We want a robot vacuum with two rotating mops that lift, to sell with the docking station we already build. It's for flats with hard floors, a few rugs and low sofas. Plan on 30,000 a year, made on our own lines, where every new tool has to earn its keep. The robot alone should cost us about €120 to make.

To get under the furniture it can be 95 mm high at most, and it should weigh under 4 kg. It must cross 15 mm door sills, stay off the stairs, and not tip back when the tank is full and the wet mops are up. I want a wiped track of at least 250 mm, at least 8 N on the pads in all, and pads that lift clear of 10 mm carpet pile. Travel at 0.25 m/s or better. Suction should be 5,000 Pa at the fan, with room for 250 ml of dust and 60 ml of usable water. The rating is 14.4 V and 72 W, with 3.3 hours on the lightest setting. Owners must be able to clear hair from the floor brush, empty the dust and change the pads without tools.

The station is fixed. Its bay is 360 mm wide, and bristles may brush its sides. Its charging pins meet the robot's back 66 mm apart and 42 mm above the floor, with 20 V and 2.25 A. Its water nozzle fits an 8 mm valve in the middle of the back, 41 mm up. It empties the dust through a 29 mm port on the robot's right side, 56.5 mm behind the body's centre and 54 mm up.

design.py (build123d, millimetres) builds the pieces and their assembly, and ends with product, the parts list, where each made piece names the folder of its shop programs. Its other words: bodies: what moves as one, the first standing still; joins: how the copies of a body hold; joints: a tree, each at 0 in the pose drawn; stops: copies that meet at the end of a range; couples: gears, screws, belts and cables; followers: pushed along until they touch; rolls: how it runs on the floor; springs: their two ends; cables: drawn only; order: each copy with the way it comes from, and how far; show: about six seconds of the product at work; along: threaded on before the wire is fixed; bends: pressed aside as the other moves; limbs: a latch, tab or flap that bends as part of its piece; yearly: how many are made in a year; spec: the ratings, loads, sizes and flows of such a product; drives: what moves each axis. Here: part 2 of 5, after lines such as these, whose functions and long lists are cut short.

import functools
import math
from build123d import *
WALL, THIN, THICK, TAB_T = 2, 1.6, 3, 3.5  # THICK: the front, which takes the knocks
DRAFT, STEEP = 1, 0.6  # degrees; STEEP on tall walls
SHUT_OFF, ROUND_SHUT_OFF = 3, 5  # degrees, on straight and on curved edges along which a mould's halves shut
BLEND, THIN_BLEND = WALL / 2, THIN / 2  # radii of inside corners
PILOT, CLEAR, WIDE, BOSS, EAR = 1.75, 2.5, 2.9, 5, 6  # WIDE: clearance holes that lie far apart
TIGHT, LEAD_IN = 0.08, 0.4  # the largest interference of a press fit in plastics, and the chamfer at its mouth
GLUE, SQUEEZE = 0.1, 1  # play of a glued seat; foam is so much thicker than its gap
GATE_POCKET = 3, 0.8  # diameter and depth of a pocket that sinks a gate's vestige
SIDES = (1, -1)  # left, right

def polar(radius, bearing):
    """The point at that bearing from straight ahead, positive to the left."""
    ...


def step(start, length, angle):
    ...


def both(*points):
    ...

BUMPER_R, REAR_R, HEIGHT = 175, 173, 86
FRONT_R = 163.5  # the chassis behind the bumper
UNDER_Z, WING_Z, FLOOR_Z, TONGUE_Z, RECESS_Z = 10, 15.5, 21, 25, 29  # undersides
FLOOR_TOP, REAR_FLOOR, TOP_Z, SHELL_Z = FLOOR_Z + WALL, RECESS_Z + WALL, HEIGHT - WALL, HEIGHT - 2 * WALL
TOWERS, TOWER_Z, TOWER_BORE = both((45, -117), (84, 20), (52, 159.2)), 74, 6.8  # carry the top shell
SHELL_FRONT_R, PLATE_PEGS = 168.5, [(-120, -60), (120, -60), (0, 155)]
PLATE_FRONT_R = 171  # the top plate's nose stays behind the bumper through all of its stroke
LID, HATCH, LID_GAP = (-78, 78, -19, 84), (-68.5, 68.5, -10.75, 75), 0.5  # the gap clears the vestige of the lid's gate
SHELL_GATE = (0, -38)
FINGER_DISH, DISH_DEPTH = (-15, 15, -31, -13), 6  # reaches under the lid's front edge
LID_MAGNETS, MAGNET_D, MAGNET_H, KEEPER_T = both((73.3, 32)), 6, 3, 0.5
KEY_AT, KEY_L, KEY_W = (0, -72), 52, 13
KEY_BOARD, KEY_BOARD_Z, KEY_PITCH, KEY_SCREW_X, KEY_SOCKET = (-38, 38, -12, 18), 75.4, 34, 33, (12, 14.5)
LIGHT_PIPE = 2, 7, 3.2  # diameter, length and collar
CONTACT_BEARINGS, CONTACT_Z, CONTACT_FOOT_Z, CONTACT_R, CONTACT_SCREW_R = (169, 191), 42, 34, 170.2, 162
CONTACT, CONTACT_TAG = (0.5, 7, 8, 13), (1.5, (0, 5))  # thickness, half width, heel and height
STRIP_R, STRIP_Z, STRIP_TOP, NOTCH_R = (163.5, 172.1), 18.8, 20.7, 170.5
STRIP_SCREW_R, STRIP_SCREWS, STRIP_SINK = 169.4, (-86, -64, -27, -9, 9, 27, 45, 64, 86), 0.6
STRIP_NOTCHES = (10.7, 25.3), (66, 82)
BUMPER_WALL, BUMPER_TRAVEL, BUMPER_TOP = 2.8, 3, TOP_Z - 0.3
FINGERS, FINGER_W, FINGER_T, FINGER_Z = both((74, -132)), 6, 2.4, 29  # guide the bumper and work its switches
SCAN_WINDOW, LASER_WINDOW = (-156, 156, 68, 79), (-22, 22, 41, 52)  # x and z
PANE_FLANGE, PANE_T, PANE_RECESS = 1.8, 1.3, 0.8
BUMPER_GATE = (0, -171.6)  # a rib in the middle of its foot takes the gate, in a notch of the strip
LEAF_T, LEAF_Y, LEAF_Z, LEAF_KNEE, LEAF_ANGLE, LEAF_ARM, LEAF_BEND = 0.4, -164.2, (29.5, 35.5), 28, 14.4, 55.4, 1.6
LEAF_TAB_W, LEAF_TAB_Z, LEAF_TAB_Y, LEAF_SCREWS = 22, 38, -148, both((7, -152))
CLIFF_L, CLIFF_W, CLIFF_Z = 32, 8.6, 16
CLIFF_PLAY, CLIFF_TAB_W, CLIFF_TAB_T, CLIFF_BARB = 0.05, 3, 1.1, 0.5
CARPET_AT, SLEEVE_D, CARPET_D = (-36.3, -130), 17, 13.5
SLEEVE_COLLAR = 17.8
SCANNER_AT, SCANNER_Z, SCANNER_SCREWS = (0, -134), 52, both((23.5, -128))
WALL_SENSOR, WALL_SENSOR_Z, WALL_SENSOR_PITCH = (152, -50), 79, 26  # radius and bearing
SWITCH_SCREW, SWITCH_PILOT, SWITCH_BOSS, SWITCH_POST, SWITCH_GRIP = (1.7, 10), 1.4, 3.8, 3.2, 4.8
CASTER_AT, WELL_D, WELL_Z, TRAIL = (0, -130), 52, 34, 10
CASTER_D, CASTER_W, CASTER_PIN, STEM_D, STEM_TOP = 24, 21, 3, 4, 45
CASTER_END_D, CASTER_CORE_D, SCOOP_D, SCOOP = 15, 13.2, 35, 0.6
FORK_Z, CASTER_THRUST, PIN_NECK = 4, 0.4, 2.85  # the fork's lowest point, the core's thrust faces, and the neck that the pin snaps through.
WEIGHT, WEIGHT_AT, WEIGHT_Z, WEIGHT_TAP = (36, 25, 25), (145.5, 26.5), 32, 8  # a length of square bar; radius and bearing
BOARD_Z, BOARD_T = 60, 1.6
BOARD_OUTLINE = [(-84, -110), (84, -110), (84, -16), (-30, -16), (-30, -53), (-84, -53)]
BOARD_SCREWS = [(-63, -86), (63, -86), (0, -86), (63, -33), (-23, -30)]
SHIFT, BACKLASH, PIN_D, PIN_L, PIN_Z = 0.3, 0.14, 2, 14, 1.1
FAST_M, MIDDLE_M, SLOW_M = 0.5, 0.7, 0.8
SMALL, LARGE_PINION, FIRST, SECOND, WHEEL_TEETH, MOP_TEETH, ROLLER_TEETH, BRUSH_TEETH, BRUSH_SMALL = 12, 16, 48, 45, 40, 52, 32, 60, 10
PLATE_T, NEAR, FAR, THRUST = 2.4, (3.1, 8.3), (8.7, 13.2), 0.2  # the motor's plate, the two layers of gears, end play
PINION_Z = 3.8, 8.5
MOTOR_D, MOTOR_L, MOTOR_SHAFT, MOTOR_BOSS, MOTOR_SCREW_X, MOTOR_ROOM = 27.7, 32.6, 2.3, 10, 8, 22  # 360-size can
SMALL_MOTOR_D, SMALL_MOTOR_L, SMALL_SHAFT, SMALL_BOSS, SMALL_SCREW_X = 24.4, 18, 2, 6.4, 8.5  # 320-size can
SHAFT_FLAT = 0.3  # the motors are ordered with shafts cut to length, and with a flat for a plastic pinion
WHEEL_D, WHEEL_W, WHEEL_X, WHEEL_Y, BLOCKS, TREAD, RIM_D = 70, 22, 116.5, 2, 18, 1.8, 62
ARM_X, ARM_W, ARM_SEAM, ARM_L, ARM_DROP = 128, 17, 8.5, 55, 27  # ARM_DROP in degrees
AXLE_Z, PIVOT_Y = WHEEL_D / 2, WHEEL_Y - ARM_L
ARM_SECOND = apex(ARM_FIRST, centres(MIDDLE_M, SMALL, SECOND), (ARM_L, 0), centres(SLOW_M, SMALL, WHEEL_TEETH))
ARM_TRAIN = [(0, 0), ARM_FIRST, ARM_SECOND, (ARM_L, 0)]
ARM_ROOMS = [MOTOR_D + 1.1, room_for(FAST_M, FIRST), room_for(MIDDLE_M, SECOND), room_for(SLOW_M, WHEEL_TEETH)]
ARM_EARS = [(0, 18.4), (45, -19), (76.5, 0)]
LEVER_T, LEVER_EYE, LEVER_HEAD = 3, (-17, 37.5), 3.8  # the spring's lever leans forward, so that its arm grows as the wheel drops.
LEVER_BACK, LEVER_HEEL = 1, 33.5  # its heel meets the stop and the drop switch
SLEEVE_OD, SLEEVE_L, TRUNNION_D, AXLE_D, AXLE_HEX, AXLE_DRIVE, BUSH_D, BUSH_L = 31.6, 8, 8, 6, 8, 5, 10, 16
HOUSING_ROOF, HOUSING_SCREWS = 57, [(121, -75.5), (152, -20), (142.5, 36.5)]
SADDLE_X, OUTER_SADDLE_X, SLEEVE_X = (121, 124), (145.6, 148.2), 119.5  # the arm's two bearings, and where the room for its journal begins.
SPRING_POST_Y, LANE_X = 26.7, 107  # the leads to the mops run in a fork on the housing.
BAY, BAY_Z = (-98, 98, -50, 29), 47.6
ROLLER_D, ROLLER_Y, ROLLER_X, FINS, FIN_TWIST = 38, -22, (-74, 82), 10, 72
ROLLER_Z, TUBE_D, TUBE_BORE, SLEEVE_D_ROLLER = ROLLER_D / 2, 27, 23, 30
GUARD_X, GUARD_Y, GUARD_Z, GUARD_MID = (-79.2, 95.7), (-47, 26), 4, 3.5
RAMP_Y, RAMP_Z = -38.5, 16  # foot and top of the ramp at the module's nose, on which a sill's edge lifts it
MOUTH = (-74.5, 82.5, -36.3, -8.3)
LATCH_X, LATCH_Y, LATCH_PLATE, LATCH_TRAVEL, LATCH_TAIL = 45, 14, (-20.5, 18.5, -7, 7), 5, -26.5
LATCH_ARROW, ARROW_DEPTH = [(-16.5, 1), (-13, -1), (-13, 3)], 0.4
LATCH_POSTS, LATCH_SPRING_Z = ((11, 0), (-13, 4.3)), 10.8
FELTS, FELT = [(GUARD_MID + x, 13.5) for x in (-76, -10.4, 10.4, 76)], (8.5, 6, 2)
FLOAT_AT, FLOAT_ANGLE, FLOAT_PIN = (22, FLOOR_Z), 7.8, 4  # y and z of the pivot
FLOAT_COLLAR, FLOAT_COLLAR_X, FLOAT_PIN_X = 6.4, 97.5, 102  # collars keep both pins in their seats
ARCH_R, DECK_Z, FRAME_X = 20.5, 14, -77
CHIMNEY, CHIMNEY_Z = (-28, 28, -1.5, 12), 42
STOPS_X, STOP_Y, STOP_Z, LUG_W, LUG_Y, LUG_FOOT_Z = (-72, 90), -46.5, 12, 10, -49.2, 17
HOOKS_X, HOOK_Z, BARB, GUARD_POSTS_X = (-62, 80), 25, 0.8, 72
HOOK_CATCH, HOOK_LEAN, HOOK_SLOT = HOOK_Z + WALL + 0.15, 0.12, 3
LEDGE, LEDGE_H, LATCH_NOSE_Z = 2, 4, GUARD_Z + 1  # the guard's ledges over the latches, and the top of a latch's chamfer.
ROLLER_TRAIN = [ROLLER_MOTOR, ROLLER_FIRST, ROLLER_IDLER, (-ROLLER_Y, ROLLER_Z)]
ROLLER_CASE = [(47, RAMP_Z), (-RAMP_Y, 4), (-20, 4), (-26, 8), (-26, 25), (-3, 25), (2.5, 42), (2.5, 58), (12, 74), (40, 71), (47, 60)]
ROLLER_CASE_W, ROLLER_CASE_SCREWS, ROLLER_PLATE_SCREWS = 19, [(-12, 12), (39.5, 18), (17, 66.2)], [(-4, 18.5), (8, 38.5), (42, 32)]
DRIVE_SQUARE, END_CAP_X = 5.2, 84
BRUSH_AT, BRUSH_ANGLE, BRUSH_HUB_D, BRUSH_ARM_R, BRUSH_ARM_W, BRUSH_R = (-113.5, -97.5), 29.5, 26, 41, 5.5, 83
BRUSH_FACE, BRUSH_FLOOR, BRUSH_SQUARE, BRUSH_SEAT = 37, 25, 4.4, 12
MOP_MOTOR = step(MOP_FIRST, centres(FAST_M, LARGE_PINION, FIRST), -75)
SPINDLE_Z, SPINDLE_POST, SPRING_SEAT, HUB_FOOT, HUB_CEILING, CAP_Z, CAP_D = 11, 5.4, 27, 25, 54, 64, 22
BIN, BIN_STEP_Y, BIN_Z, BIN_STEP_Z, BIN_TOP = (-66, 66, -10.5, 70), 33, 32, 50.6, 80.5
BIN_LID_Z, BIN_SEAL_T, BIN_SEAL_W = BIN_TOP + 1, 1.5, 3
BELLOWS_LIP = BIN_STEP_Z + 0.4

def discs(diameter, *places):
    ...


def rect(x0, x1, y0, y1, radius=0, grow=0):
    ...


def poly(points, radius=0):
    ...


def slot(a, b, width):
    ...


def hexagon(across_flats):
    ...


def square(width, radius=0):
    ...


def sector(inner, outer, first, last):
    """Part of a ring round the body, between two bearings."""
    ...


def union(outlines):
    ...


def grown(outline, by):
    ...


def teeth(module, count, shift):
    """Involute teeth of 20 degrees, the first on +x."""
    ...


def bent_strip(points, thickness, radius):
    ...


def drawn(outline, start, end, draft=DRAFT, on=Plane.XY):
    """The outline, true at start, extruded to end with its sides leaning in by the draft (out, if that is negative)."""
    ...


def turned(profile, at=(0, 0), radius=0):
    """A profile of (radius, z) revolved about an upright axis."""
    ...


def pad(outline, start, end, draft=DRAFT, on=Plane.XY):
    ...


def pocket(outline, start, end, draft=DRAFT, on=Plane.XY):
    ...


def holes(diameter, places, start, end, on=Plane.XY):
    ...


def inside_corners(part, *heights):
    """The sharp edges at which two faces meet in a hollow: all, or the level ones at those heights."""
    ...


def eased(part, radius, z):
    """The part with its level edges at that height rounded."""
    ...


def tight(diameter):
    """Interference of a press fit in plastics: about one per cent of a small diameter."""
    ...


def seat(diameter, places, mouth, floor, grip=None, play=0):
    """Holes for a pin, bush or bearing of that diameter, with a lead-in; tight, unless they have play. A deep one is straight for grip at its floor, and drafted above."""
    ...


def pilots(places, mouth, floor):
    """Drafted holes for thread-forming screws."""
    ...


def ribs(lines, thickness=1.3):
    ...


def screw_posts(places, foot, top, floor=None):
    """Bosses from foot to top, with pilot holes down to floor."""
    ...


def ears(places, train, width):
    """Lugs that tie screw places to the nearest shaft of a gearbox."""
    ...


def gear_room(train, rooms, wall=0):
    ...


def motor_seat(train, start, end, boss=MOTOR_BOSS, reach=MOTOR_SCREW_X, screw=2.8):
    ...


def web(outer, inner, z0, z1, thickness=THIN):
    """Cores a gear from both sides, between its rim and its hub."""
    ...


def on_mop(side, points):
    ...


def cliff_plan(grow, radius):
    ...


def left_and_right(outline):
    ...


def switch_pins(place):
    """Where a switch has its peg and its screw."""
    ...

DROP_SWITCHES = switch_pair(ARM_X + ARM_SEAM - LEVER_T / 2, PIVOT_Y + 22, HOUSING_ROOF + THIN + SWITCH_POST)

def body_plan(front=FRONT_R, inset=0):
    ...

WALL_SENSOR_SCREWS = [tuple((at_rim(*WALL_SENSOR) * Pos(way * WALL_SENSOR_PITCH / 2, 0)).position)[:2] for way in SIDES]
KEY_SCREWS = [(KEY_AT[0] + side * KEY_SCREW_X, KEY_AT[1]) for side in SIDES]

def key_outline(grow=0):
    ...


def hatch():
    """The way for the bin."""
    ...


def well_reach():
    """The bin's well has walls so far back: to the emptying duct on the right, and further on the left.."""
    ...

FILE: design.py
def make_top_shell():
    """Carries all that hangs under the top, so that no boss marks the glossy plate."""
    x0, x1, y0, y1 = HATCH
    with BuildPart() as shell:
        pad(body_plan(SHELL_FRONT_R), SHELL_Z, TOP_Z, 0)
        # A lip inside the chassis' wall, ribs, and the well that guides the bin
        lip = sector(REAR_R - WALL - 1.5, REAR_R - WALL - 0.3, 98, 262) + sector(FRONT_R - WALL - 1.5, FRONT_R - WALL - 0.3, -88, 88)
        grid = [((52, -151), (52, y0 - 1)), ((100, -125), (100, 70)), ((x1 + 1, 0), (160, 0)), ((x1 + 1, 45), (163.5, 45)), ((0, -45), (154, -45)), ((0, -100), (125, -100))]
        well = drawn(rect(*HATCH, 4 + THIN, THIN), SHELL_Z, BIN_STEP_Z + 2, STEEP) & well_reach()
        front = discs(2 * (FRONT_R - WALL - 0.9)) & rect(-200, 200, -200, -20)
        add([drawn(lip, SHELL_Z, SHELL_Z - 3, 0), drawn(left_and_right(ribs(grid)), SHELL_Z, SHELL_Z - 1.6, 0), well, drawn(front, SHELL_Z, TOP_Z - THICK, 0),
             drawn(discs(MAGNET_D + 2.8, *LID_MAGNETS), SHELL_Z, TOP_Z - MAGNET_H - 1.4, 0), drawn(rect(*FINGER_DISH, 4 + THIN, THIN), SHELL_Z, TOP_Z - DISH_DEPTH - THIN)])
        add(hatch(), mode=Mode.SUBTRACT)
        pocket(rect(*FINGER_DISH, 4), TOP_Z, TOP_Z - DISH_DEPTH)
        pocket(discs(2 * GATE_POCKET[0], SHELL_GATE), TOP_Z, TOP_Z - GATE_POCKET[1], 10)
        seat(MAGNET_D, LID_MAGNETS, TOP_Z, TOP_Z - MAGNET_H, play=GLUE)
        reliefs = discs(38, SCANNER_AT) + discs(MOTOR_D, *[on_mop(side, [MOP_MOTOR])[0] for side in SIDES])
        # Windows save weight behind the axle
        windows = (rect(104, 175, 4, 41, 3) & discs(2 * (FRONT_R - 6.5))) + ((rect(104, 175, 49, 76, 3) + rect(4, 47, 90, 148, 3) + rect(57, 99, 90, 170, 3)) & discs(2 * (REAR_R - 10)))
        pocket(Pos(*KEY_AT) * key_outline(2.7) + reliefs + left_and_right(windows) + discs(5.6, *PLATE_PEGS[:2]) + discs(4.2, PLATE_PEGS[2]), TOP_Z - THICK, TOP_Z, 0)
        for places, end in ((TOWERS, TOWER_Z), (KEY_SCREWS, KEY_BOARD_Z + BOARD_T), (WALL_SENSOR_SCREWS, WALL_SENSOR_Z)):
            screw_posts(places, SHELL_Z, end, TOP_Z)
    return shell.part


def make_top_plate():
    with BuildPart() as plate:
        pad(body_plan(PLATE_FRONT_R), TOP_Z, HEIGHT, 0)
        chamfer(plate.faces().sort_by(Axis.Z)[-1].edges(), 0.8)
        pocket(rect(*LID, 6.7 + LID_GAP, LID_GAP) + rect(*FINGER_DISH, 4) + Pos(*KEY_AT) * key_outline(0.2), TOP_Z, HEIGHT, 0)
        pad(discs(4, *PLATE_PEGS) - discs(2, *PLATE_PEGS), TOP_Z, SHELL_Z, 0)
    return plate.part


def lid_undercut():
    return drawn(slot((-9, LID[2]), (9, LID[2]), 6), TOP_Z, TOP_Z + 0.7, 0)


def make_lid():
    """Lifts off the bin: a finger hooks under its front edge, which overhangs a dish and is undercut there.."""
    with BuildPart() as lid:
        pad(rect(*LID, 6.7), TOP_Z, HEIGHT, 0)
        chamfer(lid.faces().sort_by(Axis.Z)[-1].edges(), 0.4)
        add(lid_undercut(), mode=Mode.SUBTRACT)
        pad(left_and_right(rect(30, 31.2, 0, 60)), TOP_Z, BIN_LID_Z + THIN + 0.2, 0)  # these keep the bin from rising
        holes(MAGNET_D + GLUE, LID_MAGNETS, TOP_Z, TOP_Z + KEEPER_T)
    return lid.part


def make_lid_keeper():
    return die_cut(discs(MAGNET_D), KEEPER_T)


def make_counterweight():
    length, width, height = WEIGHT
    with BuildPart() as weight:
        pad(rect(-length / 2, length / 2, -width / 2, width / 2), 0, height, 0)
        holes(3, [(0, 0)], 0, WEIGHT_TAP)  # M3
        holes(2.5, [(0, 0)], WEIGHT_TAP, WEIGHT_TAP + 2)
    return weight.part


def make_keypad():
    """One soft key over two switches; its skirt stands on the key board."""
    board_top = KEY_BOARD_Z + BOARD_T
    with BuildPart() as key:
        pad(key_outline(), TOP_Z, HEIGHT, 0)
        chamfer(key.faces().sort_by(Axis.Z)[-1].edges(), 0.5)
        pad(key_outline(2.5), TOP_Z, board_top)
        pocket(key_outline(1), board_top, TOP_Z - 1)
        pocket(key_outline(-1.2), TOP_Z - 1, TOP_Z + 0.4, 0)
        pad(discs(3.5, *both((KEY_PITCH / 2, 0))), TOP_Z + 0.4, board_top + 5.2)
        holes(LIGHT_PIPE[0] - 0.2, [(0, 0)], TOP_Z, HEIGHT)
    return key.part


def make_key_board():
    with BuildPart() as board:
        pad(rect(*KEY_BOARD, 2), 0, BOARD_T, 0)
        holes(2.7, both((KEY_SCREW_X, 0)), 0, BOARD_T)
    return board.part


def make_main_board():
    with BuildPart() as board:
        pad(poly(BOARD_OUTLINE, 2), 0, BOARD_T, 0)
        holes(2.7, BOARD_SCREWS, 0, BOARD_T)
    return board.part


# ---------------------------------------------------------------- bumper


def bumper_cone(inset=0):
    return drawn(discs(2 * (BUMPER_R - inset)), BUMPER_TOP, STRIP_Z, STEEP)


def bumper_ends():
    return poly([(-180, -180), (180, -180), (180, 1), (173, 0.5), (160, -6), (-160, -6), (-173, 0.5), (-180, 1)])


def strip_seat():
    return drawn(discs(2 * STRIP_R[1] + 0.8), STRIP_Z, STRIP_TOP)


def bumper_nose(bearing):
    """The four bosses in front reach further in: they meet the chassis and take a knock.."""
    return FRONT_R + 1.8 + BUMPER_TRAVEL * math.cos(math.radians(bearing)) if abs(bearing) < 30 else STRIP_SCREW_R


def make_bumper():
    screws = [polar(STRIP_SCREW_R, bearing) for bearing in STRIP_SCREWS]
    with BuildPart() as bumper:
        add(bumper_cone() - bumper_cone(BUMPER_WALL))
        chamfer(bumper.faces().sort_by(Axis.Z)[-1].outer_wire().edges(), 0.8)
        chamfer(bumper.faces().sort_by(Axis.Z)[0].outer_wire().edges(), 1.25)
        add(drawn(union([slot(polar(bumper_nose(b), b), polar(BUMPER_R, b), BOSS - 0.4) for b in STRIP_SCREWS]), 28.5, STRIP_TOP, -DRAFT) & bumper_cone(1))
        holes(PILOT, screws, STRIP_TOP, 28.5)
        add(strip_seat(), mode=Mode.SUBTRACT)
        pad(discs(BUMPER_WALL - 0.4, BUMPER_GATE), 28.5, STRIP_Z, -DRAFT)
        add(drawn(bumper_ends(), STRIP_Z, BUMPER_TOP, STEEP), mode=Mode.INTERSECT)
        pocket(rect(*SCAN_WINDOW, 2) + rect(*LASER_WINDOW, 2), 60, 180, 0, Plane.XZ)
    return bumper.part


def pane(opening):
    """A pane that lies back from the bumper's face, with a flange that is glued behind it."""
    _, half, low, high = opening
    bearing = math.degrees(math.asin((half + PANE_FLANGE) / (BUMPER_R - BUMPER_WALL)))
    with BuildPart() as window:
        add((bumper_cone(PANE_RECESS) - bumper_cone(BUMPER_WALL)) & drawn(rect(*opening, 1.9, -0.1), 60, 180, 0, Plane.XZ))
        add((bumper_cone(BUMPER_WALL) - bumper_cone(BUMPER_WALL + PANE_T)) & drawn(sector(FRONT_R, BUMPER_R, -bearing, bearing), low - PANE_FLANGE, high + PANE_FLANGE, 0))
    return window.part


def make_scanner_window():
    return pane(SCAN_WINDOW)


def make_laser_window():
    return pane(LASER_WINDOW)


def make_bumper_strip():
    screws = [polar(STRIP_SCREW_R, bearing) for bearing in STRIP_SCREWS]
    with BuildPart() as strip:
        ring = (discs(2 * STRIP_R[1]) - discs(2 * STRIP_R[0])) & bumper_ends()
        tongues = union([rect(x - 5, x + 5, y - 16, y + FINGER_T / 2 + 1) for x, y in FINGERS]) + left_and_right(rect(157.5, 166, -17, -8))  # slide between chassis and cover
        notches = left_and_right(union([sector(STRIP_R[0] - 2, NOTCH_R, *bearings) for bearings in STRIP_NOTCHES])) + discs(BUMPER_WALL + 0.4, BUMPER_GATE)
        pad(ring + tongues - notches - discs(2 * (NOTCH_R - math.hypot(*BRUSH_AT)), BRUSH_AT), STRIP_Z, STRIP_TOP, 0)
        pad(union([rect(x - FINGER_W / 2, x + FINGER_W / 2, y - FINGER_T / 2, y + FINGER_T / 2) for x, y in FINGERS]), STRIP_TOP, FLOOR_TOP, 0)
        pad(union([rect(x - FINGER_W / 2, x + FINGER_W / 2, y - FINGER_T / 2, y + FINGER_T / 2) for x, y in FINGERS]), FLOOR_TOP, FINGER_Z, STEEP)
        pocket(union([slot(place, polar(BUMPER_R, b), BOSS) for place, b in zip(screws, STRIP_SCREWS)]), STRIP_Z, STRIP_Z + STRIP_SINK, 0)
        holes(WIDE, screws, STRIP_Z, STRIP_TOP)
    return strip.part


LEAF_TIP = step((LEAF_KNEE, LEAF_Y), LEAF_ARM, LEAF_ANGLE)


def make_bumper_spring():
    """Two leaves on one tab push the bumper out."""
    with BuildPart() as spring:
        pad(bent_strip([(-LEAF_TIP[0], LEAF_TIP[1]), (-LEAF_KNEE, LEAF_Y), (LEAF_KNEE, LEAF_Y), LEAF_TIP], LEAF_T, LEAF_BEND), *LEAF_Z, 0)
        tab = bent_strip([(LEAF_Y, LEAF_Z[1]), (LEAF_Y, LEAF_TAB_Z + LEAF_T / 2), (LEAF_TAB_Y, LEAF_TAB_Z + LEAF_T / 2)], LEAF_T, LEAF_BEND)
        pad(tab, -LEAF_TAB_W / 2, LEAF_TAB_W / 2, 0, Plane.YZ)
        holes(CLEAR, LEAF_SCREWS, LEAF_TAB_Z - 1, LEAF_TAB_Z + 1)
    return spring.part


def cliff_barbs():
    """The tabs' heads, which catch over the chassis' floor."""
    end, catch = CLIFF_L / 2 - CLIFF_PLAY, FLOOR_TOP + 0.1
    barb = poly([(end - CLIFF_TAB_T, FLOOR_Z), (end, FLOOR_Z), (end, catch), (end + CLIFF_BARB, catch), (end + CLIFF_BARB, catch + 0.4), (end - 0.05, catch + 1.6), (end - CLIFF_TAB_T, catch + 1.6)])
    return drawn(left_and_right(barb), -CLIFF_TAB_W / 2, CLIFF_TAB_W / 2, 0, Plane.XZ)


def make_cliff_window():
    end, half, root = CLIFF_L / 2 - CLIFF_PLAY, CLIFF_TAB_W / 2, FLOOR_Z - 3
    with BuildPart() as window:
        pad(cliff_plan(-CLIFF_PLAY, 1), FLOOR_Z, CLIFF_Z)
        pocket(cliff_plan(-1.3, 0.6), FLOOR_Z, CLIFF_Z + 1.2)
        fillet(inside_corners(window.part), 0.5)
        pocket(left_and_right(rect(end - 2, end + 1, -half - 0.8, half + 0.8) - rect(end - CLIFF_TAB_T, end + 1, -half, half)), FLOOR_Z, root)
        add(cliff_barbs())
    return window.part


def make_carpet_sensor_sleeve():
    with BuildPart() as sleeve:
        bore, outside = (CARPET_D - 0.3) / 2, SLEEVE_D / 2
        add(turned([(bore, 0.3), (outside - LEAD_IN, 0.3), (outside, 0.3 + LEAD_IN), (outside, 3), (SLEEVE_COLLAR / 2, 3), (SLEEVE_COLLAR / 2 - 0.1, 11), (5.2, 11), (5.2, 9.5), (bore, 9.5)]))
    return sleeve.part


def make_charging_contact():
    """Its foot is screwed down; its face stands behind a window in the rear wall."""
    thickness, half, heel, height = CONTACT
    middle, face = thickness / 2, CONTACT_SCREW_R - CONTACT_R
    with BuildPart() as contact:
        pad(bent_strip([(heel, middle), (face + middle, middle), (face + middle, height)], thickness, thickness), -half, half, 0, Plane.YZ)
        holes(CLEAR, [(0, 0)], 0, thickness)
        holes(CONTACT_TAG[0], CONTACT_TAG[1:], 0, thickness)
    return contact.part


# ---------------------------------------------------------------- caster

FORK_TOP, FORK_ROOF = WELL_Z - 1, CASTER_D + 2.5


def fork_bowl(inset=0):
    """The fork's outside, a dome that leads the roller up a sill, or the room within it."""
    return turned([(0, FORK_Z + inset), (8 - inset / 4, FORK_Z + inset), (17 - inset / 2, 8 + inset), (24.6 - inset, 17 + inset / 3), (25 - inset, FORK_TOP - 1 + inset), (0, FORK_TOP - 1 + inset)])


def roller_pocket(grow=0):
    half, reach = CASTER_W / 2 + CASTER_THRUST + 0.35, CASTER_D / 2 + 0.8
    return rect(-half, half, TRAIL - reach, TRAIL + reach, 6 + grow, grow)


def make_caster_fork():
    half, axle = CASTER_W / 2, CASTER_D / 2
    neck = axle - math.sqrt(CASTER_PIN**2 - PIN_NECK**2) / 2
    with BuildPart() as fork:
        add(fork_bowl() - fork_bowl(THIN))
        add(drawn(roller_pocket(THIN), FORK_Z, FORK_ROOF + THIN) & fork_bowl(0.3))
        fillet(inside_corners(fork.part), THIN_BLEND)
        add(drawn(rect(-half - 7.4, half + 7.4, TRAIL - 5.6, TRAIL + 5.6, 3), FORK_Z, axle + CASTER_PIN / 2 + THIN + 1.5) & fork_bowl(0.3))
        pad(discs(STEM_D + 4.4), FORK_TOP, FORK_ROOF + THIN, -DRAFT)
        pad(discs(STEM_D + 4.4), FORK_ROOF, FORK_ROOF + THIN, 0)
        add(drawn(discs(SCOOP_D, (0, TRAIL + 2)), FORK_Z, FORK_Z + 12) - Pos(0, 0, SCOOP) * fork_bowl(), mode=Mode.SUBTRACT)  # a round scoop about the roller
        add(eased(drawn(roller_pocket(), FORK_Z, FORK_ROOF), THIN_BLEND, FORK_ROOF), mode=Mode.SUBTRACT)
        pocket(discs(STEM_D + 3.6), FORK_Z, FORK_ROOF)
        # The pin snaps into a keyhole in each cheek
        pocket(left_and_right(rect(half + 2.3, half + 6, TRAIL - 4, TRAIL + 4, 1.2)), FORK_Z, axle + CASTER_PIN / 2 + 1.5)
        keyhole = discs(CASTER_PIN, (TRAIL, axle)) + poly([(TRAIL - 2.8, FORK_Z), (TRAIL + 2.8, FORK_Z), (TRAIL + PIN_NECK / 2, neck), (TRAIL - PIN_NECK / 2, neck)])
        pocket(keyhole, -half - 3, half + 3, 0, Plane.YZ)
        seat(STEM_D, [(0, 0)], FORK_ROOF, FORK_TOP)
    return fork.part


def make_caster_roller():
    """The core of the roller, parted in its middle. Its hub stands proud, so that the tread never rubs the fork.."""
    with BuildPart() as roller:
        for side in SIDES:
            end, thrust = side * CASTER_W / 2, side * (CASTER_W / 2 + CASTER_THRUST)
            pad(discs(CASTER_CORE_D), end, 0, -DRAFT)
            pocket(discs(CASTER_CORE_D - 3) - discs(CASTER_PIN + 3.6), end, side)
            pad(discs(CASTER_PIN + 3.6), end, thrust, 0)
            pocket(discs(CASTER_PIN + 0.15), 0, thrust, -STEEP)
    return roller.part


def make_caster_tread():
    half, radius, end = CASTER_W / 2, CASTER_D / 2, CASTER_END_D / 2
    with BuildPart() as tread:
        with BuildSketch(Plane.XZ):
            with BuildLine():
                ThreePointArc((end, -half), (radius, 0), (end, half))
                Polyline((end, half), (0, half), (0, -half), (end, -half))
            make_face()
        revolve(axis=Axis.Z)
        for side in SIDES:
            pocket(discs(CASTER_CORE_D), side * half, 0, -DRAFT)
    return tread.part


STEM_GROOVE = 3.2, 0.65  # for the E-clip
STEM_PROFILE = [(0, FORK_ROOF - 1.4), (3.4, FORK_ROOF - 1.4), (3.4, FORK_ROOF), (STEM_D / 2, FORK_ROOF), (STEM_D / 2, STEM_TOP + 2.2), (STEM_D / 2 - 0.3, STEM_TOP + 2.5), (0, STEM_TOP + 2.5)]


def make_caster_stem():
    groove, width = STEM_GROOVE
    with BuildPart() as stem:
        add(turned(STEM_PROFILE))
        pocket(discs(STEM_D + 1) - discs(groove), STEM_TOP + THRUST, STEM_TOP + THRUST + width, 0)
    return stem.part

# ---------------------------------------------------------------- gears that several drives share

GEAR_BORE, PIN_PLAY = PIN_D + 0.1, 0.04


def flatted(diameter, under=0):
    return discs(diameter - under) - rect(-diameter, diameter, (diameter - under) / 2 - SHAFT_FLAT, diameter)


def pinion(count, bore):
    with BuildPart() as gear:
        pad(teeth(FAST_M, count, SHIFT), *PINION_Z, 0)
        pocket(bore, *PINION_Z, 0)
    return gear.part


def make_wheel_pinion():
    return pinion(SMALL, flatted(MOTOR_SHAFT, 0.04))


def make_large_pinion():
    return pinion(LARGE_PINION, discs(MOTOR_SHAFT - 0.02))


def make_brush_pinion():
    return pinion(SMALL, flatted(SMALL_SHAFT, 0.04))


def make_first_gear():
    with BuildPart() as gear:
        pad(teeth(FAST_M, FIRST, -SHIFT), NEAR[1] - 3.8, NEAR[1], 0)
        pocket(discs(FAST_M * FIRST - 5) - discs(5.4), NEAR[1] - 3.8, NEAR[1] - 1.8, 3)
        pad(teeth(MIDDLE_M, SMALL, SHIFT), NEAR[1], FAR[1], 0)
        pad(discs(5), NEAR[1] - 3.8, NEAR[0], 0)
        holes(GEAR_BORE, [(0, 0)], NEAR[0], FAR[1])
    return gear.part


def make_second_gear():
    with BuildPart() as gear:
        pad(teeth(MIDDLE_M, SECOND, -SHIFT), FAR[0], FAR[1] - 0.3, 0)
        pocket(discs(MIDDLE_M * SECOND - 6) - discs(5.4), FAR[1] - 0.3, FAR[0] + 1.8, 3)
        pad(teeth(SLOW_M, SMALL, SHIFT), NEAR[0], FAR[0], 0)
        pad(discs(5), FAR[1] - 0.3, FAR[1], 0)
        holes(GEAR_BORE, [(0, 0)], NEAR[0], FAR[1])
    return gear.part


def pin_seats(places, face, thrust, floor, play=0):
    """Thrust bosses that rise from a wall, with the holes for the gears' pins: tight, or with some play in a cover."""
    pad(discs(5, *places), face, thrust, 0)
    seat(PIN_D, places, thrust, floor, play=play)


# ---------------------------------------------------------------- drive wheels

BUSH_Z = NEAR[0] - THRUST - BUSH_L, NEAR[0] - THRUST
HUB_Z = WHEEL_X - WHEEL_W / 2 - ARM_X, WHEEL_X + WHEEL_W / 2 - ARM_X
AXLE_HEAD, AXLE_SHANK = (HUB_Z[0], HUB_Z[0] + 3), AXLE_D - 0.04
AXLE_TIP_D, AXLE_TIP, AXLE_GROOVE_Z = 4, NEAR[1] + 2.2, NEAR[1] + 0.1


def handed(piece, side):
    return piece if side > 0 else mirror(piece, Plane.XZ)


def arm_outline():
    return gear_room(ARM_TRAIN, ARM_ROOMS, THIN)


def spring_lever():
    x, y = LEVER_EYE
    head = [(x + LEVER_HEAD, LEVER_HEEL), (x + LEVER_HEAD, y + 2), (x + 1.8, y + LEVER_HEAD), (x - 1.8, y + LEVER_HEAD), (x - LEVER_HEAD, y + 2), (x - LEVER_HEAD, y - 2)]
    return poly([(-11, 10), (LEVER_BACK + 5, 14), (LEVER_BACK, 26), (LEVER_BACK, LEVER_HEEL), *head])


def make_arm_case(side=1):
    axle = ARM_TRAIN[3:]
    stop = rect(ARM_SECOND[0] - 3, ARM_SECOND[0] + 3, 15, HOUSING_ROOF - AXLE_Z)
    with BuildPart() as case:
        pad(arm_outline() + ears(ARM_EARS, ARM_TRAIN, BOSS), ARM_SEAM, 0)
        pad(spring_lever() + stop, ARM_SEAM, ARM_SEAM - LEVER_T, 0)
        pad(discs(SLEEVE_OD), 0, -SLEEVE_L, STEEP)  # the arm's inner journal, round the motor
        pad(discs(BUSH_D + 4.4, *axle), 0, BUSH_Z[0], STEEP)
        pocket(discs(MOTOR_D + 0.3), 0, -SLEEVE_L, -STEEP)
        pocket(gear_room(ARM_TRAIN, ARM_ROOMS), PLATE_T, ARM_SEAM, -DRAFT)
        fillet(inside_corners(case.part, PLATE_T), THIN_BLEND)
        pin_seats(ARM_TRAIN[1:3], PLATE_T, NEAR[0] - THRUST, PIN_Z)
        seat(BUSH_D, axle, PLATE_T, BUSH_Z[0], 7.5)
        motor_seat(ARM_TRAIN, 0, PLATE_T)
        holes(PILOT, ARM_EARS, ARM_SEAM, 1)
        holes(3, [LEVER_EYE], 0, ARM_SEAM)
    return handed(case.part, side)


def make_arm_cover(side=1):
    with BuildPart() as cover:
        pad(arm_outline(), ARM_SEAM, ARM_W)
        pad(ears(ARM_EARS, ARM_TRAIN, BOSS), ARM_SEAM, ARM_SEAM + WALL, 0)
        pad(union([rect(x - 0.6, x + 0.6, -y - 2.5, -y + 3) for x, y in ((ARM_L - 19, 16.3), (ARM_L + 12, 14.6))]), ARM_SEAM, ARM_W - 0.5, STEEP)  # ribs
        pad(discs(TRUNNION_D), ARM_W, ARM_W + 4, STEEP)
        pad(discs(TRUNNION_D + 3), ARM_W, ARM_W + 0.4, 0)
        pocket(gear_room(ARM_TRAIN, ARM_ROOMS), ARM_SEAM, ARM_W - WALL)
        fillet(inside_corners(cover.part, ARM_W - WALL), THIN_BLEND)
        pocket(discs(TRUNNION_D - 3.6), ARM_W - WALL, ARM_W + 2.2)
        pin_seats(ARM_TRAIN[1:3], ARM_W - WALL, FAR[1] + THRUST, PIN_Z + PIN_L + 0.3, PIN_PLAY)
        holes(CLEAR, ARM_EARS, ARM_SEAM, ARM_SEAM + WALL)
    return handed(cover.part, side)


def make_arm_case_left():
    return make_arm_case(1)


def make_arm_case_right():
    return make_arm_case(-1)


def make_arm_cover_left():
    return make_arm_cover(1)


def make_arm_cover_right():
    return make_arm_cover(-1)


def make_wheel_gear():
    with BuildPart() as gear:
        pad(teeth(SLOW_M, WHEEL_TEETH, -SHIFT), *NEAR, 0)
        web(SLOW_M * WHEEL_TEETH - 6.4, BUSH_D, *NEAR, WALL)
        pocket(hexagon(AXLE_DRIVE - tight(AXLE_DRIVE)), *NEAR, 0)
    return gear.part


def make_wheel_axle():
    """Its hexagon head is pressed into the wheel's hub beforehand. Its smooth shank then slips through the bush, and takes the gear on a smaller hexagon, under an E-clip."""
    groove, width = STEM_GROOVE
    with BuildPart() as axle:
        pad(discs(AXLE_TIP_D), NEAR[1], AXLE_TIP, 0)
        chamfer(axle.faces().sort_by(Axis.Z)[-1].edges(), LEAD_IN)
        pad(hexagon(AXLE_DRIVE), *NEAR, 0)
        pad(discs(AXLE_SHANK), AXLE_HEAD[1], NEAR[0], 0)
        pad(hexagon(AXLE_HEX), *AXLE_HEAD, 0)
        pocket(discs(AXLE_D) - discs(groove), AXLE_GROOVE_Z, AXLE_GROOVE_Z + width, 0)
    return axle.part


def make_wheel_hub():
    inner, outer = HUB_Z
    with BuildPart() as hub:
        pad(discs(RIM_D), outer, inner, STEEP)
        pocket(discs(RIM_D - 3.6), outer, inner + WALL, STEEP)
        pad(discs(AXLE_D + 5), BUSH_Z[0] - THRUST, inner + WALL, -DRAFT)
        pad(discs(AXLE_HEX + 5), AXLE_HEAD[1] + WALL, inner + WALL, 0)
        pad(discs(BUSH_D + 9) - discs(BUSH_D + 6), BUSH_Z[0] + 3, inner + WALL, -STEEP)  # dust collar round the bearing
        pad(union([Rot(0, 0, 60 * k) * rect(BUSH_D / 2 + 4, RIM_D / 2 - 1.2, -0.6, 0.6) for k in range(6)]), inner + 8, inner + WALL, -STEEP)
        roots = inside_corners(hub.part).filter_by_position(Axis.Z, inner, inner + 7)
        fillet([root for root in roots if math.hypot((root @ 0.5).X, (root @ 0.5).Y) > BUSH_D / 2 + 4], THIN_BLEND)
        pocket(hexagon(AXLE_HEX), *AXLE_HEAD, 0)
        seat(AXLE_SHANK, [(0, 0)], AXLE_HEAD[1], BUSH_Z[0] - THRUST)
    return hub.part


def make_tyre():
    inner, outer = HUB_Z
    middle, radius = (inner + outer) / 2, WHEEL_D / 2
    with BuildPart() as tyre:
        pad(discs(WHEEL_D), inner, outer, 0)
        chamfer(tyre.edges().filter_by(GeomType.CIRCLE), 0.8)
        for row, end in enumerate((inner, outer)):
            groove = poly([(radius - TREAD, -1.4), (radius + 1, -2.2), (radius + 1, 2.2), (radius - TREAD, 1.4)])
            pocket(union([Rot(0, 0, 360 * (k + 0.25 + row / 2) / BLOCKS) * groove for k in range(BLOCKS)]), middle, end, -DRAFT)
        pocket(discs(RIM_D), outer, inner, STEEP)
    return tyre.part


def housing_room(grow=0):
    """Inside of the left wheel housing, or its outside."""
    dome = drawn(discs(WHEEL_D + 5 + 2 * grow, (WHEEL_Y, AXLE_Z - 1)), 90, 140, 0, Plane.YZ) & drawn(rect(103.5, 129, -45, 45, grow=grow), AXLE_Z, 80)
    hood = drawn(rect(SADDLE_X[1] - grow * 1.9, OUTER_SADDLE_X[0] + 0.2 + grow * 1.4, -80, 30 + grow), AXLE_Z, HOUSING_ROOF + grow, STEEP)
    return dome + (hood & drawn(rect(90, 160, -60, 60), AXLE_Z, 80, SHUT_OFF) if grow else hood)


def make_wheel_housing(side=1):
    """Closes the wheel's well and the arm's bearings, stops the arm both ways, and carries its spring and switch."""
    lever_x, roof = ARM_X + ARM_SEAM - LEVER_T / 2, HOUSING_ROOF + THIN
    drop = math.radians(ARM_DROP)
    slot_end = PIVOT_Y + LEVER_BACK / math.cos(drop) + (roof - AXLE_Z) * math.tan(drop)
    peg, screw = switch_pins(DROP_SWITCHES[0])
    with BuildPart() as housing:
        add(housing_room(THIN))
        pad(union([rect(x - 0.7, x + 0.7, WHEEL_Y - 3, WHEEL_Y + 3) for x in (LANE_X - 2.4, LANE_X + 5.8)]), SHELL_Z - 2, WHEEL_D, -STEEP)
        pad(rect(*SADDLE_X, -71.5, -58), AXLE_Z, roof - 4, STEEP)
        pad(union([slot(HOUSING_SCREWS[0], (HOUSING_SCREWS[0][0], -71), EAR), slot(HOUSING_SCREWS[1], (147, HOUSING_SCREWS[1][1]), EAR), slot(HOUSING_SCREWS[2], (HOUSING_SCREWS[2][0], 31), EAR)]), AXLE_Z, AXLE_Z + WALL, 0)
        add(housing_room(), mode=Mode.SUBTRACT)
        fillet([corner for corner in inside_corners(housing.part) if corner.length > WHEEL_D / 2], THIN_BLEND)
        holes(SLEEVE_OD + 0.3, [(PIVOT_Y, AXLE_Z)], 115, 126, Plane.YZ)
        holes(TRUNNION_D + 0.3, [(PIVOT_Y, AXLE_Z)], 144, 150, Plane.YZ)
        pocket(rect(lever_x - 3, lever_x + 4.5, -70, slot_end), HOUSING_ROOF, roof, 0)
        eye, back = AXLE_Z + LEVER_EYE[1], SPRING_POST_Y + 4.5
        post = poly([(8, roof), (back, roof), (back - 0.2, eye + 2), (back + 2.5, eye + 2), (back + 2.5, eye + 4), (SPRING_POST_Y + 0.1, eye + 4), (SPRING_POST_Y, eye - 4.5)])
        add(drawn(post, 120, 150, 0, Plane.YZ) & drawn(rect(lever_x - 1.5, lever_x + 1.5, 0, 40), roof, TOP_Z, STEEP))
        holes(CLEAR, HOUSING_SCREWS, AXLE_Z, AXLE_Z + WALL)
        pad(discs(SWITCH_BOSS, peg, screw), roof + SWITCH_POST, roof, -DRAFT)
        pad(discs(1.9, peg), roof + SWITCH_POST, roof + SWITCH_POST + 3, 0)
        holes(SWITCH_PILOT, [screw], roof + SWITCH_POST - SWITCH_GRIP, roof + SWITCH_POST)
    return housing.part if side > 0 else mirror(housing.part, Plane.YZ)


def make_wheel_housing_left():
    return make_wheel_housing(1)


def make_wheel_housing_right():
    return make_wheel_housing(-1)


def coil(outer, wire, length):
    with BuildPart() as spring:
        pad(discs(outer) - discs(outer - 2 * wire), 0, length, 0)
    return spring.part


WHEEL_SPRING_Y = PIVOT_Y + LEVER_EYE[0] + LEVER_HEAD
WHEEL_SPRING = 7, 0.6, SPRING_POST_Y - WHEEL_SPRING_Y  # outside, wire, fitted length
MOP_SPRING = 8, 0.55, HUB_CEILING - SPRING_SEAT
LATCH_SPRING = 5.6, 0.45, LATCH_X + LATCH_TAIL - 1


def make_wheel_spring():
    return coil(*WHEEL_SPRING)


def make_mop_spring():
    return coil(*MOP_SPRING)


def make_latch_spring():
    return coil(*LATCH_SPRING)


# ---------------------------------------------------------------- roller module

GUARD_TOP = GUARD_Z + WALL
GUARD_SEAT = [(GUARD_Y[0] + 0.8, RAMP_Z + WALL), (RAMP_Y + 0.8, GUARD_TOP), (20, GUARD_TOP), (27, GUARD_TOP + 4)]  # where frame and guard meet, y and z
LATCHES = [(GUARD_MID + side * LATCH_X, LATCH_Y) for side in SIDES]
LATCH_SCREWS = [(x + side * px, y + py) for side, (x, y) in zip(SIDES, LATCHES) for px, py in LATCH_POSTS]


def arch(radius, bottom=0):
    """Section of the roller's room, y and z."""
    lean = (ROLLER_Z - bottom) * math.tan(math.radians(DRAFT))
    legs = poly([(ROLLER_Y - radius - lean, bottom), (ROLLER_Y + radius + lean, bottom), (ROLLER_Y + radius, ROLLER_Z), (ROLLER_Y - radius, ROLLER_Z)])
    return legs + (discs(2 * radius, (ROLLER_Y, ROLLER_Z)) & rect(-60, 20, ROLLER_Z, 60))


def under_seat():
    return poly([(-90, -30), (70, -30), (70, GUARD_SEAT[-1][1]), *GUARD_SEAT[::-1], (-90, GUARD_SEAT[0][1])])


def latch_slots():
    return union([slot((x, y), (x - math.copysign(LATCH_TRAVEL, x), y), BOSS + 0.2) for x, y in LATCH_SCREWS])


def lug_spans():
    """Each of the frame's two lugs reaches from over a stop to round a hook."""
    return [(min(pair) - LUG_W / 2, max(pair) + LUG_W / 2 - 1.5 * (max(pair) > 0)) for pair in zip(STOPS_X, HOOKS_X)]


def frame_lugs():
    return union([rect(*span, LUG_Y, ROLLER_Y - ARCH_R) for span in lug_spans()])


def flue():
    """The room in the chimney; its rear corners are round."""
    room = drawn(rect(*CHIMNEY), CHIMNEY_Z, DECK_Z + WALL, STEEP).solid()
    return room.fillet(BLEND, room.faces().sort_by(Axis.Y)[-1].edges().sort_by(Axis.Z)[:-1])


def make_roller_frame():
    left, (x0, x1, y0, y1) = GUARD_X[1], CHIMNEY
    bosses = [(-x, z) for x, z in ROLLER_PLATE_SCREWS]
    with BuildPart() as frame:
        pad(arch(ARCH_R + WALL) + poly([(0, 0), (GUARD_Y[1], 0), (GUARD_Y[1] - 0.3, DECK_Z + WALL), (0, DECK_Z + WALL)]), FRAME_X, left, 0, Plane.YZ)
        pad(rect(left - 2.4, left + 1, 12, GUARD_Y[1] - 0.3), DECK_Z + WALL, FLOAT_AT[1] + 4, STEEP)
        add(drawn(rect(FRAME_X - 10, left, -60, 60), 0, 60, STEEP), mode=Mode.INTERSECT)
        pad(rect(*CHIMNEY, 2, 1.8), CHIMNEY_Z, DECK_Z + WALL, -STEEP)
        fillet(inside_corners(frame.part, DECK_Z + WALL).filter_by_position(Axis.X, FRAME_X, left - 3), BLEND)
        for y, z in bosses:
            add(drawn(rect(FRAME_X - 2, FRAME_X + 8, y - 2.4, y + 2.4), z + 2.5, DECK_Z + WALL, -STEEP) & drawn(rect(FRAME_X, 0, -44.6, 20), 0, 60, 0))
        pad(discs(FLOAT_COLLAR, FLOAT_AT), left - 1, FLOAT_COLLAR_X, 0, Plane.YZ)
        pad(discs(FLOAT_PIN, FLOAT_AT), FLOAT_COLLAR_X, FLOAT_PIN_X, STEEP, Plane.YZ)
        pad(frame_lugs(), HOOK_Z, HOOK_Z + WALL, 0)
        for span in lug_spans():
            pad(poly([(GUARD_Y[0] + 2, HOOK_Z), (GUARD_Y[0] + 2.15, GUARD_TOP), (GUARD_Y[0] + 4, GUARD_TOP), (GUARD_Y[0] + 4, HOOK_Z)]), *span, 0, Plane.YZ)
        # The roller's room, the latches' room, and the throat to the chimney
        add(drawn(arch(ARCH_R), FRAME_X, left, 0, Plane.YZ) & drawn(rect(FRAME_X - 10, left - WALL, -60, 60), 0, 60, STEEP), mode=Mode.SUBTRACT)
        fillet(inside_corners(frame.part).filter_by_position(Axis.X, left - 2 * WALL, left).filter_by_position(Axis.Y, ROLLER_Y - ARCH_R - 0.5, 0), BLEND)
        add(eased(drawn(rect(FRAME_X + WALL, left - WALL, 0.8, GUARD_Y[1] - WALL, 1.5), 0, DECK_Z), BLEND, DECK_Z), mode=Mode.SUBTRACT)
        add(flue(), mode=Mode.SUBTRACT)
        pocket(rect(x0 + 0.3, x1 - 0.3, y0 - 6, y0 + 1), DECK_Z + WALL, 30, STEEP)
        pocket(rect(x0, x1, y0 - 6, y0 + 1.2), 0, DECK_Z + WALL, STEEP)
        # Seats for the latches' springs
        pad(rect(GUARD_MID - 1, GUARD_MID + 1, LATCH_Y - 3.5, LATCH_Y + 3.5) + union([rect(GUARD_MID - 8, GUARD_MID + 8, LATCH_Y + way * 3.1, LATCH_Y + way * 4.4) for way in SIDES]), GUARD_TOP + 2, DECK_Z, -STEEP)
        pocket(under_seat(), FRAME_X - 1, left + 1, 0, Plane.YZ)
        pad(union([rect(x - WALL / 2, x + WALL / 2, LUG_Y, GUARD_Y[0] + 3) for x in STOPS_X]), HOOK_Z, LUG_FOOT_Z, STEEP)  # the lugs' feet
        pocket(latch_slots(), DECK_Z, DECK_Z + WALL, 0)
        for end in (0, 30):  # the hooks can swing in their slots
            pocket(union([rect(x - 3.2, x + 3.2, GUARD_Y[0] - 0.2, GUARD_Y[0] - 0.2 + HOOK_SLOT) for x in HOOKS_X]), HOOK_Z, end, -STEEP)
        holes(PILOT, bosses, FRAME_X, FRAME_X + 6.8, Plane.YZ)
    return frame.part


def guard_hooks():
    front, catch = GUARD_Y[0], HOOK_CATCH
    tip = front - HOOK_LEAN - BARB
    hook = poly([(front, RAMP_Z + 1), (front + 1.4, RAMP_Z + 1), (front + 1.1, catch + 2.5), (front + 0.1, catch + 2.5), (tip, catch + 0.6), (tip, catch), (front - HOOK_LEAN, catch)])
    return Part([solid for x in HOOKS_X for solid in drawn(hook, x - 3, x + 3, 0, Plane.YZ).solids()])


def stop_notches():
    """The guard's ramp ends lower where it passes the stops and the lugs' feet"""
    return [drawn(rect(x - 3, x + 3, GUARD_Y[0] - 1, GUARD_Y[0] + 4), RAMP_Z - 0.5, HOOK_Z, -SHUT_OFF) for x in STOPS_X]


def make_roller_guard():
    x0, x1 = GUARD_X
    plate_x0, plate_x1, plate_y0, plate_y1 = LATCH_PLATE
    section = poly([(GUARD_Y[0], RAMP_Z), (RAMP_Y, GUARD_Z), (20.5, GUARD_Z), (GUARD_Y[1], GUARD_Z + 3.2), (GUARD_Y[1], 20), (GUARD_Y[0], 20)]) & under_seat()
    lip, slope, sunk = MOUTH[2] - 6, (RAMP_Z - GUARD_Z) / (RAMP_Y - GUARD_Y[0]), GUARD_Z + 0.6
    lead_in = poly([(lip, GUARD_Z), (MOUTH[2] + 1, GUARD_Z), (MOUTH[2] + 1, GUARD_Z + 1), (RAMP_Y, sunk), (lip, sunk + slope * (RAMP_Y - lip))])
    with BuildPart() as guard:
        pad(section, x0, x1, 0, Plane.YZ)
        pocket(rect(*MOUTH), GUARD_Z, GUARD_TOP, 0)
        pocket(lead_in, MOUTH[0] - 1.5, MOUTH[1] + 1.5, 0, Plane.YZ)  # lead-in to the mouth
        add(stop_notches(), mode=Mode.SUBTRACT)
        for side, (x, y) in zip(SIDES, LATCHES):
            # A flat land with a window for the latch, a finger notch, and the ledge that the latch slides under. The ledge's ramp pushes the latch aside as the guard shuts
            pad(rect(x + side * (plate_x0 - LATCH_TRAVEL - 2), x + side * (plate_x1 + 2), y, y + 9.5, 2), GUARD_TOP, GUARD_Z, 35)
            ledge = [(plate_x1 - LEDGE, 0), (plate_x1 + 2, 0), (plate_x1 + 1.8, LEDGE_H), (plate_x1 + 0.5, LEDGE_H), (plate_x1 - LEDGE, 0.4)]
            pad(poly([(x + side * reach, GUARD_TOP + rise) for reach, rise in ledge]), 6 - y, -5.5 - y, 0, Plane.XZ)
            pocket(rect(x + side * (plate_x0 - LATCH_TRAVEL), x + side * plate_x1, y + plate_y0, y + plate_y1, 1.5, 0.25), GUARD_Z, GUARD_TOP, 0)
            pocket(rect(x + side * (plate_x0 - LATCH_TRAVEL - 0.25), x + side * (plate_x1 + 0.25), y + 5.5, y + plate_y1 + 0.25), GUARD_TOP, GUARD_TOP + 2, 0)
            pocket(rect(x - 10, x + 10, y, y + 9.5), GUARD_Z, GUARD_TOP + 4, 0)
        pocket(union([rect(x - FELT[0] / 2, x + FELT[0] / 2, y - FELT[1] / 2, y + FELT[1] / 2, 1, 0.1) for x, y in FELTS]), GUARD_Z, GUARD_Z + 0.6, 0)
        # Two hooks at the front, two posts that keep them in their lugs, and the stop behind the roller's end cap
        add(guard_hooks())
        pad(union([rect(x - 2, x + 2, GUARD_Y[1] - 3.8, GUARD_Y[1] - WALL - 0.4) for x in (GUARD_MID - GUARD_POSTS_X, GUARD_MID + GUARD_POSTS_X)]), DECK_Z - 1.5, GUARD_TOP + 1, -STEEP)
        pad(rect(END_CAP_X + 5, END_CAP_X + 6.6, ROLLER_Y - 8, ROLLER_Y + 8), ROLLER_Z - 3, GUARD_TOP, -STEEP)
    return guard.part


def latch_well():
    """For a finger."""
    return drawn(rect(-7, 7, LATCH_PLATE[2] + THIN, LATCH_PLATE[3] + 5, 3), GUARD_Z, DECK_Z - 0.2 - THIN)


def make_latch(side=1):
    x0, x1, y0, y1 = LATCH_PLATE
    top = GUARD_TOP - 0.2
    with BuildPart() as latch:
        pad(rect(*LATCH_PLATE, 1.3), GUARD_Z, top, 0)
        pad(rect(-8.6, 8.6, y0, y1), top, DECK_Z - 0.2)
        add(latch_well(), mode=Mode.SUBTRACT)
        pocket(poly([(x1 - 0.7, GUARD_Z), (x1, GUARD_Z), (x1, LATCH_NOSE_Z)]), -y1, -y0, 0, Plane.XZ)  # its nose rides up the guard's ledge
        pocket(poly(LATCH_ARROW), GUARD_Z, GUARD_Z + ARROW_DEPTH, 0)
        # Posts that run in the frame's slots, and a tail with the spring's peg
        pad(discs(BOSS - 0.2, *LATCH_POSTS), DECK_Z + WALL + 0.2, top, -STEEP)
        pad(rect(8, LATCH_POSTS[0][0], -2.2, 2.2), top, DECK_Z - 0.2)
        add(pilots(LATCH_POSTS, DECK_Z + WALL + 0.2, top + 1), mode=Mode.SUBTRACT)
        pad(rect(x0, x0 + THIN, -5, 5), top, GUARD_TOP + 1.8, 0)
        pad(rect(LATCH_TAIL, x0, -5, 5), GUARD_TOP + 0.3, GUARD_TOP + 1.8, 0)
        pad(rect(LATCH_TAIL, LATCH_TAIL + THIN, -3, 3), GUARD_TOP + 1.8, DECK_Z - 0.5, STEEP)
        pad(rect(LATCH_TAIL - 3, LATCH_TAIL + 0.5, -1.1, 1.1), LATCH_SPRING_Z - 1.1, LATCH_SPRING_Z + 1.1, 0)
    return latch.part if side > 0 else mirror(latch.part, Plane.YZ)


def make_latch_left():
    return make_latch(1)


def make_latch_right():
    return make_latch(-1)


def die_cut(outline, thickness):
    with BuildPart() as piece:
        pad(outline, 0, thickness, 0)
    return piece.part


BLADE_T = 3


def blade_outline():
    return rect(MOUTH[0] - 1.5, MOUTH[1] + 1.5, MOUTH[3], MOUTH[3] + 3.8, 0.6)


def make_guard_blade():
    return die_cut(blade_outline(), BLADE_T)


def felt_outline():
    return rect(-FELT[0] / 2, FELT[0] / 2, -FELT[1] / 2, FELT[1] / 2, 1)


def make_guard_felt():
    return die_cut(felt_outline(), FELT[2])


ROLLER_BEARING = 8, 16, 5  # 688
STUB_L = 8
STUB_Z = ROLLER_CASE_W - THIN - STUB_L


def make_roller_gear_plate():
    shaft = ROLLER_TRAIN[3:]
    with BuildPart() as plate:
        pad(poly(ROLLER_CASE, 3) - rect(-60, 60, 0, GUARD_TOP) - mirror(under_seat(), Plane.YZ), 0, PLATE_T, 0)
        pad(discs(ROLLER_BEARING[1] + 3.6, *shaft), PLATE_T, PLATE_T + ROLLER_BEARING[2])
        seat(ROLLER_BEARING[1], shaft, PLATE_T + ROLLER_BEARING[2], PLATE_T, 2.8)
        pocket(discs(ROLLER_BEARING[1] - 3, *shaft), PLATE_T, 0, 3)
        pin_seats(ROLLER_TRAIN[1:3], PLATE_T, NEAR[0] - THRUST, PIN_Z)
        screw_posts(ROLLER_CASE_SCREWS, PLATE_T, ARM_SEAM, 1)
        motor_seat(ROLLER_TRAIN, 0, PLATE_T)
        holes(CLEAR, ROLLER_PLATE_SCREWS, 0, PLATE_T)
    return plate.part


def make_roller_gear_case():
    floor = ROLLER_CASE_W - WALL
    with BuildPart() as case:
        pad(poly(ROLLER_CASE, 3), PLATE_T, ROLLER_CASE_W)
        pocket(grown(poly(ROLLER_CASE, 3), -THIN), PLATE_T, floor)
        fillet(inside_corners(case.part, floor), THIN_BLEND)
        pad(discs(7.6, *ROLLER_CASE_SCREWS), ARM_SEAM, floor, -DRAFT)
        pocket(discs(4.8, *ROLLER_CASE_SCREWS), ARM_SEAM + WALL, ROLLER_CASE_W, -DRAFT)
        holes(CLEAR, ROLLER_CASE_SCREWS, ARM_SEAM, ARM_SEAM + WALL)
        pad(discs(5, *ROLLER_TRAIN[1:]), FAR[1] + THRUST, floor, -DRAFT)
        seat(PIN_D, ROLLER_TRAIN[1:3], FAR[1] + THRUST, PIN_Z + PIN_L + 0.3, play=2 * PIN_PLAY)  # case and plate shrink differently
        seat(PIN_D, ROLLER_TRAIN[3:], FAR[1] + THRUST, floor + 0.4)
        pivot = -FLOAT_AT[0], FLOAT_AT[1]
        pad(discs(FLOAT_COLLAR, pivot), ROLLER_CASE_W, FLOAT_COLLAR_X + FRAME_X, 0)
        pad(discs(FLOAT_PIN, pivot), FLOAT_COLLAR_X + FRAME_X, FLOAT_PIN_X + FRAME_X, STEEP)
    return case.part


def make_roller_idler():
    with BuildPart() as gear:
        pad(teeth(MIDDLE_M, ROLLER_TEETH, -SHIFT), FAR[0], FAR[1] - 0.3, 0)
        pocket(discs(MIDDLE_M * ROLLER_TEETH - 6) - discs(5.4), FAR[1] - 0.3, FAR[0] + 1.8, 3)
        pad(discs(5), FAR[0], NEAR[0])
        pad(discs(5), FAR[1] - 0.3, FAR[1], 0)
        holes(GEAR_BORE, [(0, 0)], NEAR[0], FAR[1])
    return gear.part


def make_roller_gear():
    """Runs in a ball bearing and on a pin; its square end drives the roller."""
    with BuildPart() as gear:
        pad(teeth(MIDDLE_M, ROLLER_TEETH, SHIFT), FAR[0], FAR[1] - 0.3, 0)
        pocket(discs(MIDDLE_M * ROLLER_TEETH - 5) - discs(5.4), FAR[1] - 0.3, FAR[0] + 1.8, 3)
        pad(discs(5), FAR[1] - 0.3, FAR[1], 0)
        pad(discs(ROLLER_BEARING[0] + 1.8), FAR[0], PLATE_T + ROLLER_BEARING[2], 3)
        pad(discs(ROLLER_BEARING[0] + TIGHT), PLATE_T + ROLLER_BEARING[2], PLATE_T + 2.2, 0)
        pad(discs(ROLLER_BEARING[0] + TIGHT), PLATE_T + 2.2, -1.2)
        pad(square(DRIVE_SQUARE, THIN_BLEND), -1.2, -5.5, STEEP)
        holes(GEAR_BORE, [(0, 0)], STUB_Z - 0.4, FAR[1])  # blind, so that the pin can't wander
        pocket(discs(2.6), -5.5, STUB_Z - 2)
    return gear.part


ROLLER_L = ROLLER_X[1] - ROLLER_X[0]
PLUG_L = 10


def make_roller_tube():
    with BuildPart() as tube:
        pad(discs(TUBE_D) - discs(TUBE_BORE), 0, ROLLER_L, 0)
    return tube.part


def make_roller_fins():
    fin = poly([(SLEEVE_D_ROLLER / 2 - 1, -1.3), (ROLLER_D / 2 - 0.02, -0.5), (ROLLER_D / 2 - 0.02, 0.5), (SLEEVE_D_ROLLER / 2 - 1, 1.3)])
    section = discs(SLEEVE_D_ROLLER) + [Rot(0, 0, 360 * k / FINS) * fin for k in range(FINS)]
    with BuildPart() as roller:
        add(Solid.extrude_linear_with_rotation(section.face(), (0, 0, 0), (0, 0, ROLLER_L), FIN_TWIST))
        holes(TUBE_D, [(0, 0)], 0, ROLLER_L)
    return roller.part


def roller_plug(bore, hub, draft=0):
    with BuildPart() as plug:
        pad(discs(TUBE_D - 1.6), -1.5, 0, 0)
        pad(discs(TUBE_BORE - GLUE), 0, 3, 0)
        pad(discs(TUBE_BORE - GLUE), 3, PLUG_L)
        pocket(discs(TUBE_BORE - 3.6) - discs(hub), PLUG_L, 1)
        fillet(inside_corners(plug.part, 1), BLEND)
        pocket(bore, -1.5, 7, draft)
    return plug.part


def make_drive_plug():
    return roller_plug(square(DRIVE_SQUARE + 0.2, THIN_BLEND), DRIVE_SQUARE + 5, STEEP)


def make_idle_plug():
    return roller_plug(discs(3 - tight(3)), 6.6)


def make_end_cap():
    """Carries the roller's idle end, and slides along the frame once the guard is off. Its x and y are the body's y and z."""
    with BuildPart() as cap:
        pad(arch(ARCH_R - 0.15) - Pos(0.1, 0.1) * under_seat(), 0, WALL, 0)
        pad(discs(9.6, (ROLLER_Y, ROLLER_Z)), WALL, 5)
        seat(6, [(ROLLER_Y, ROLLER_Z)], 0, 4)
    return cap.part


def make_bellows():
    """Grips the roller frame's chimney and folds as that floats."""
    roof, lip = BAY_Z + WALL, BELLOWS_LIP

    def section(grow, z):
        return (Pos(0, 0, z) * rect(*CHIMNEY, grow + 0.2, grow)).wire()

    outside = [(2.7, CHIMNEY_Z - 3), (2.7, CHIMNEY_Z), (5.9, CHIMNEY_Z + 4), (5.9, roof), (8, lip - 0.7), (8, lip)]
    inside = [(1.7, CHIMNEY_Z - 3), (1.7, CHIMNEY_Z), (4.9, CHIMNEY_Z + 4), (4.9, roof + 0.4), (7.3, lip)]
    with BuildPart() as boot:
        add(Solid.make_loft([section(*place) for place in outside], True))
        add(Solid.make_loft([section(*place) for place in inside], True), mode=Mode.SUBTRACT)
    return boot.part


# ---------------------------------------------------------------- side brush

BRUSH_SEAM, BRUSH_JOURNAL = BRUSH_FACE - PLATE_T, 6.4
BRUSH_LOW, BRUSH_HIGH = (BRUSH_FLOOR + 0.6, BRUSH_FLOOR + 3.6), (BRUSH_FLOOR + 4.2, BRUSH_FLOOR + 7.2)
BRUSH_PIN_L = 12
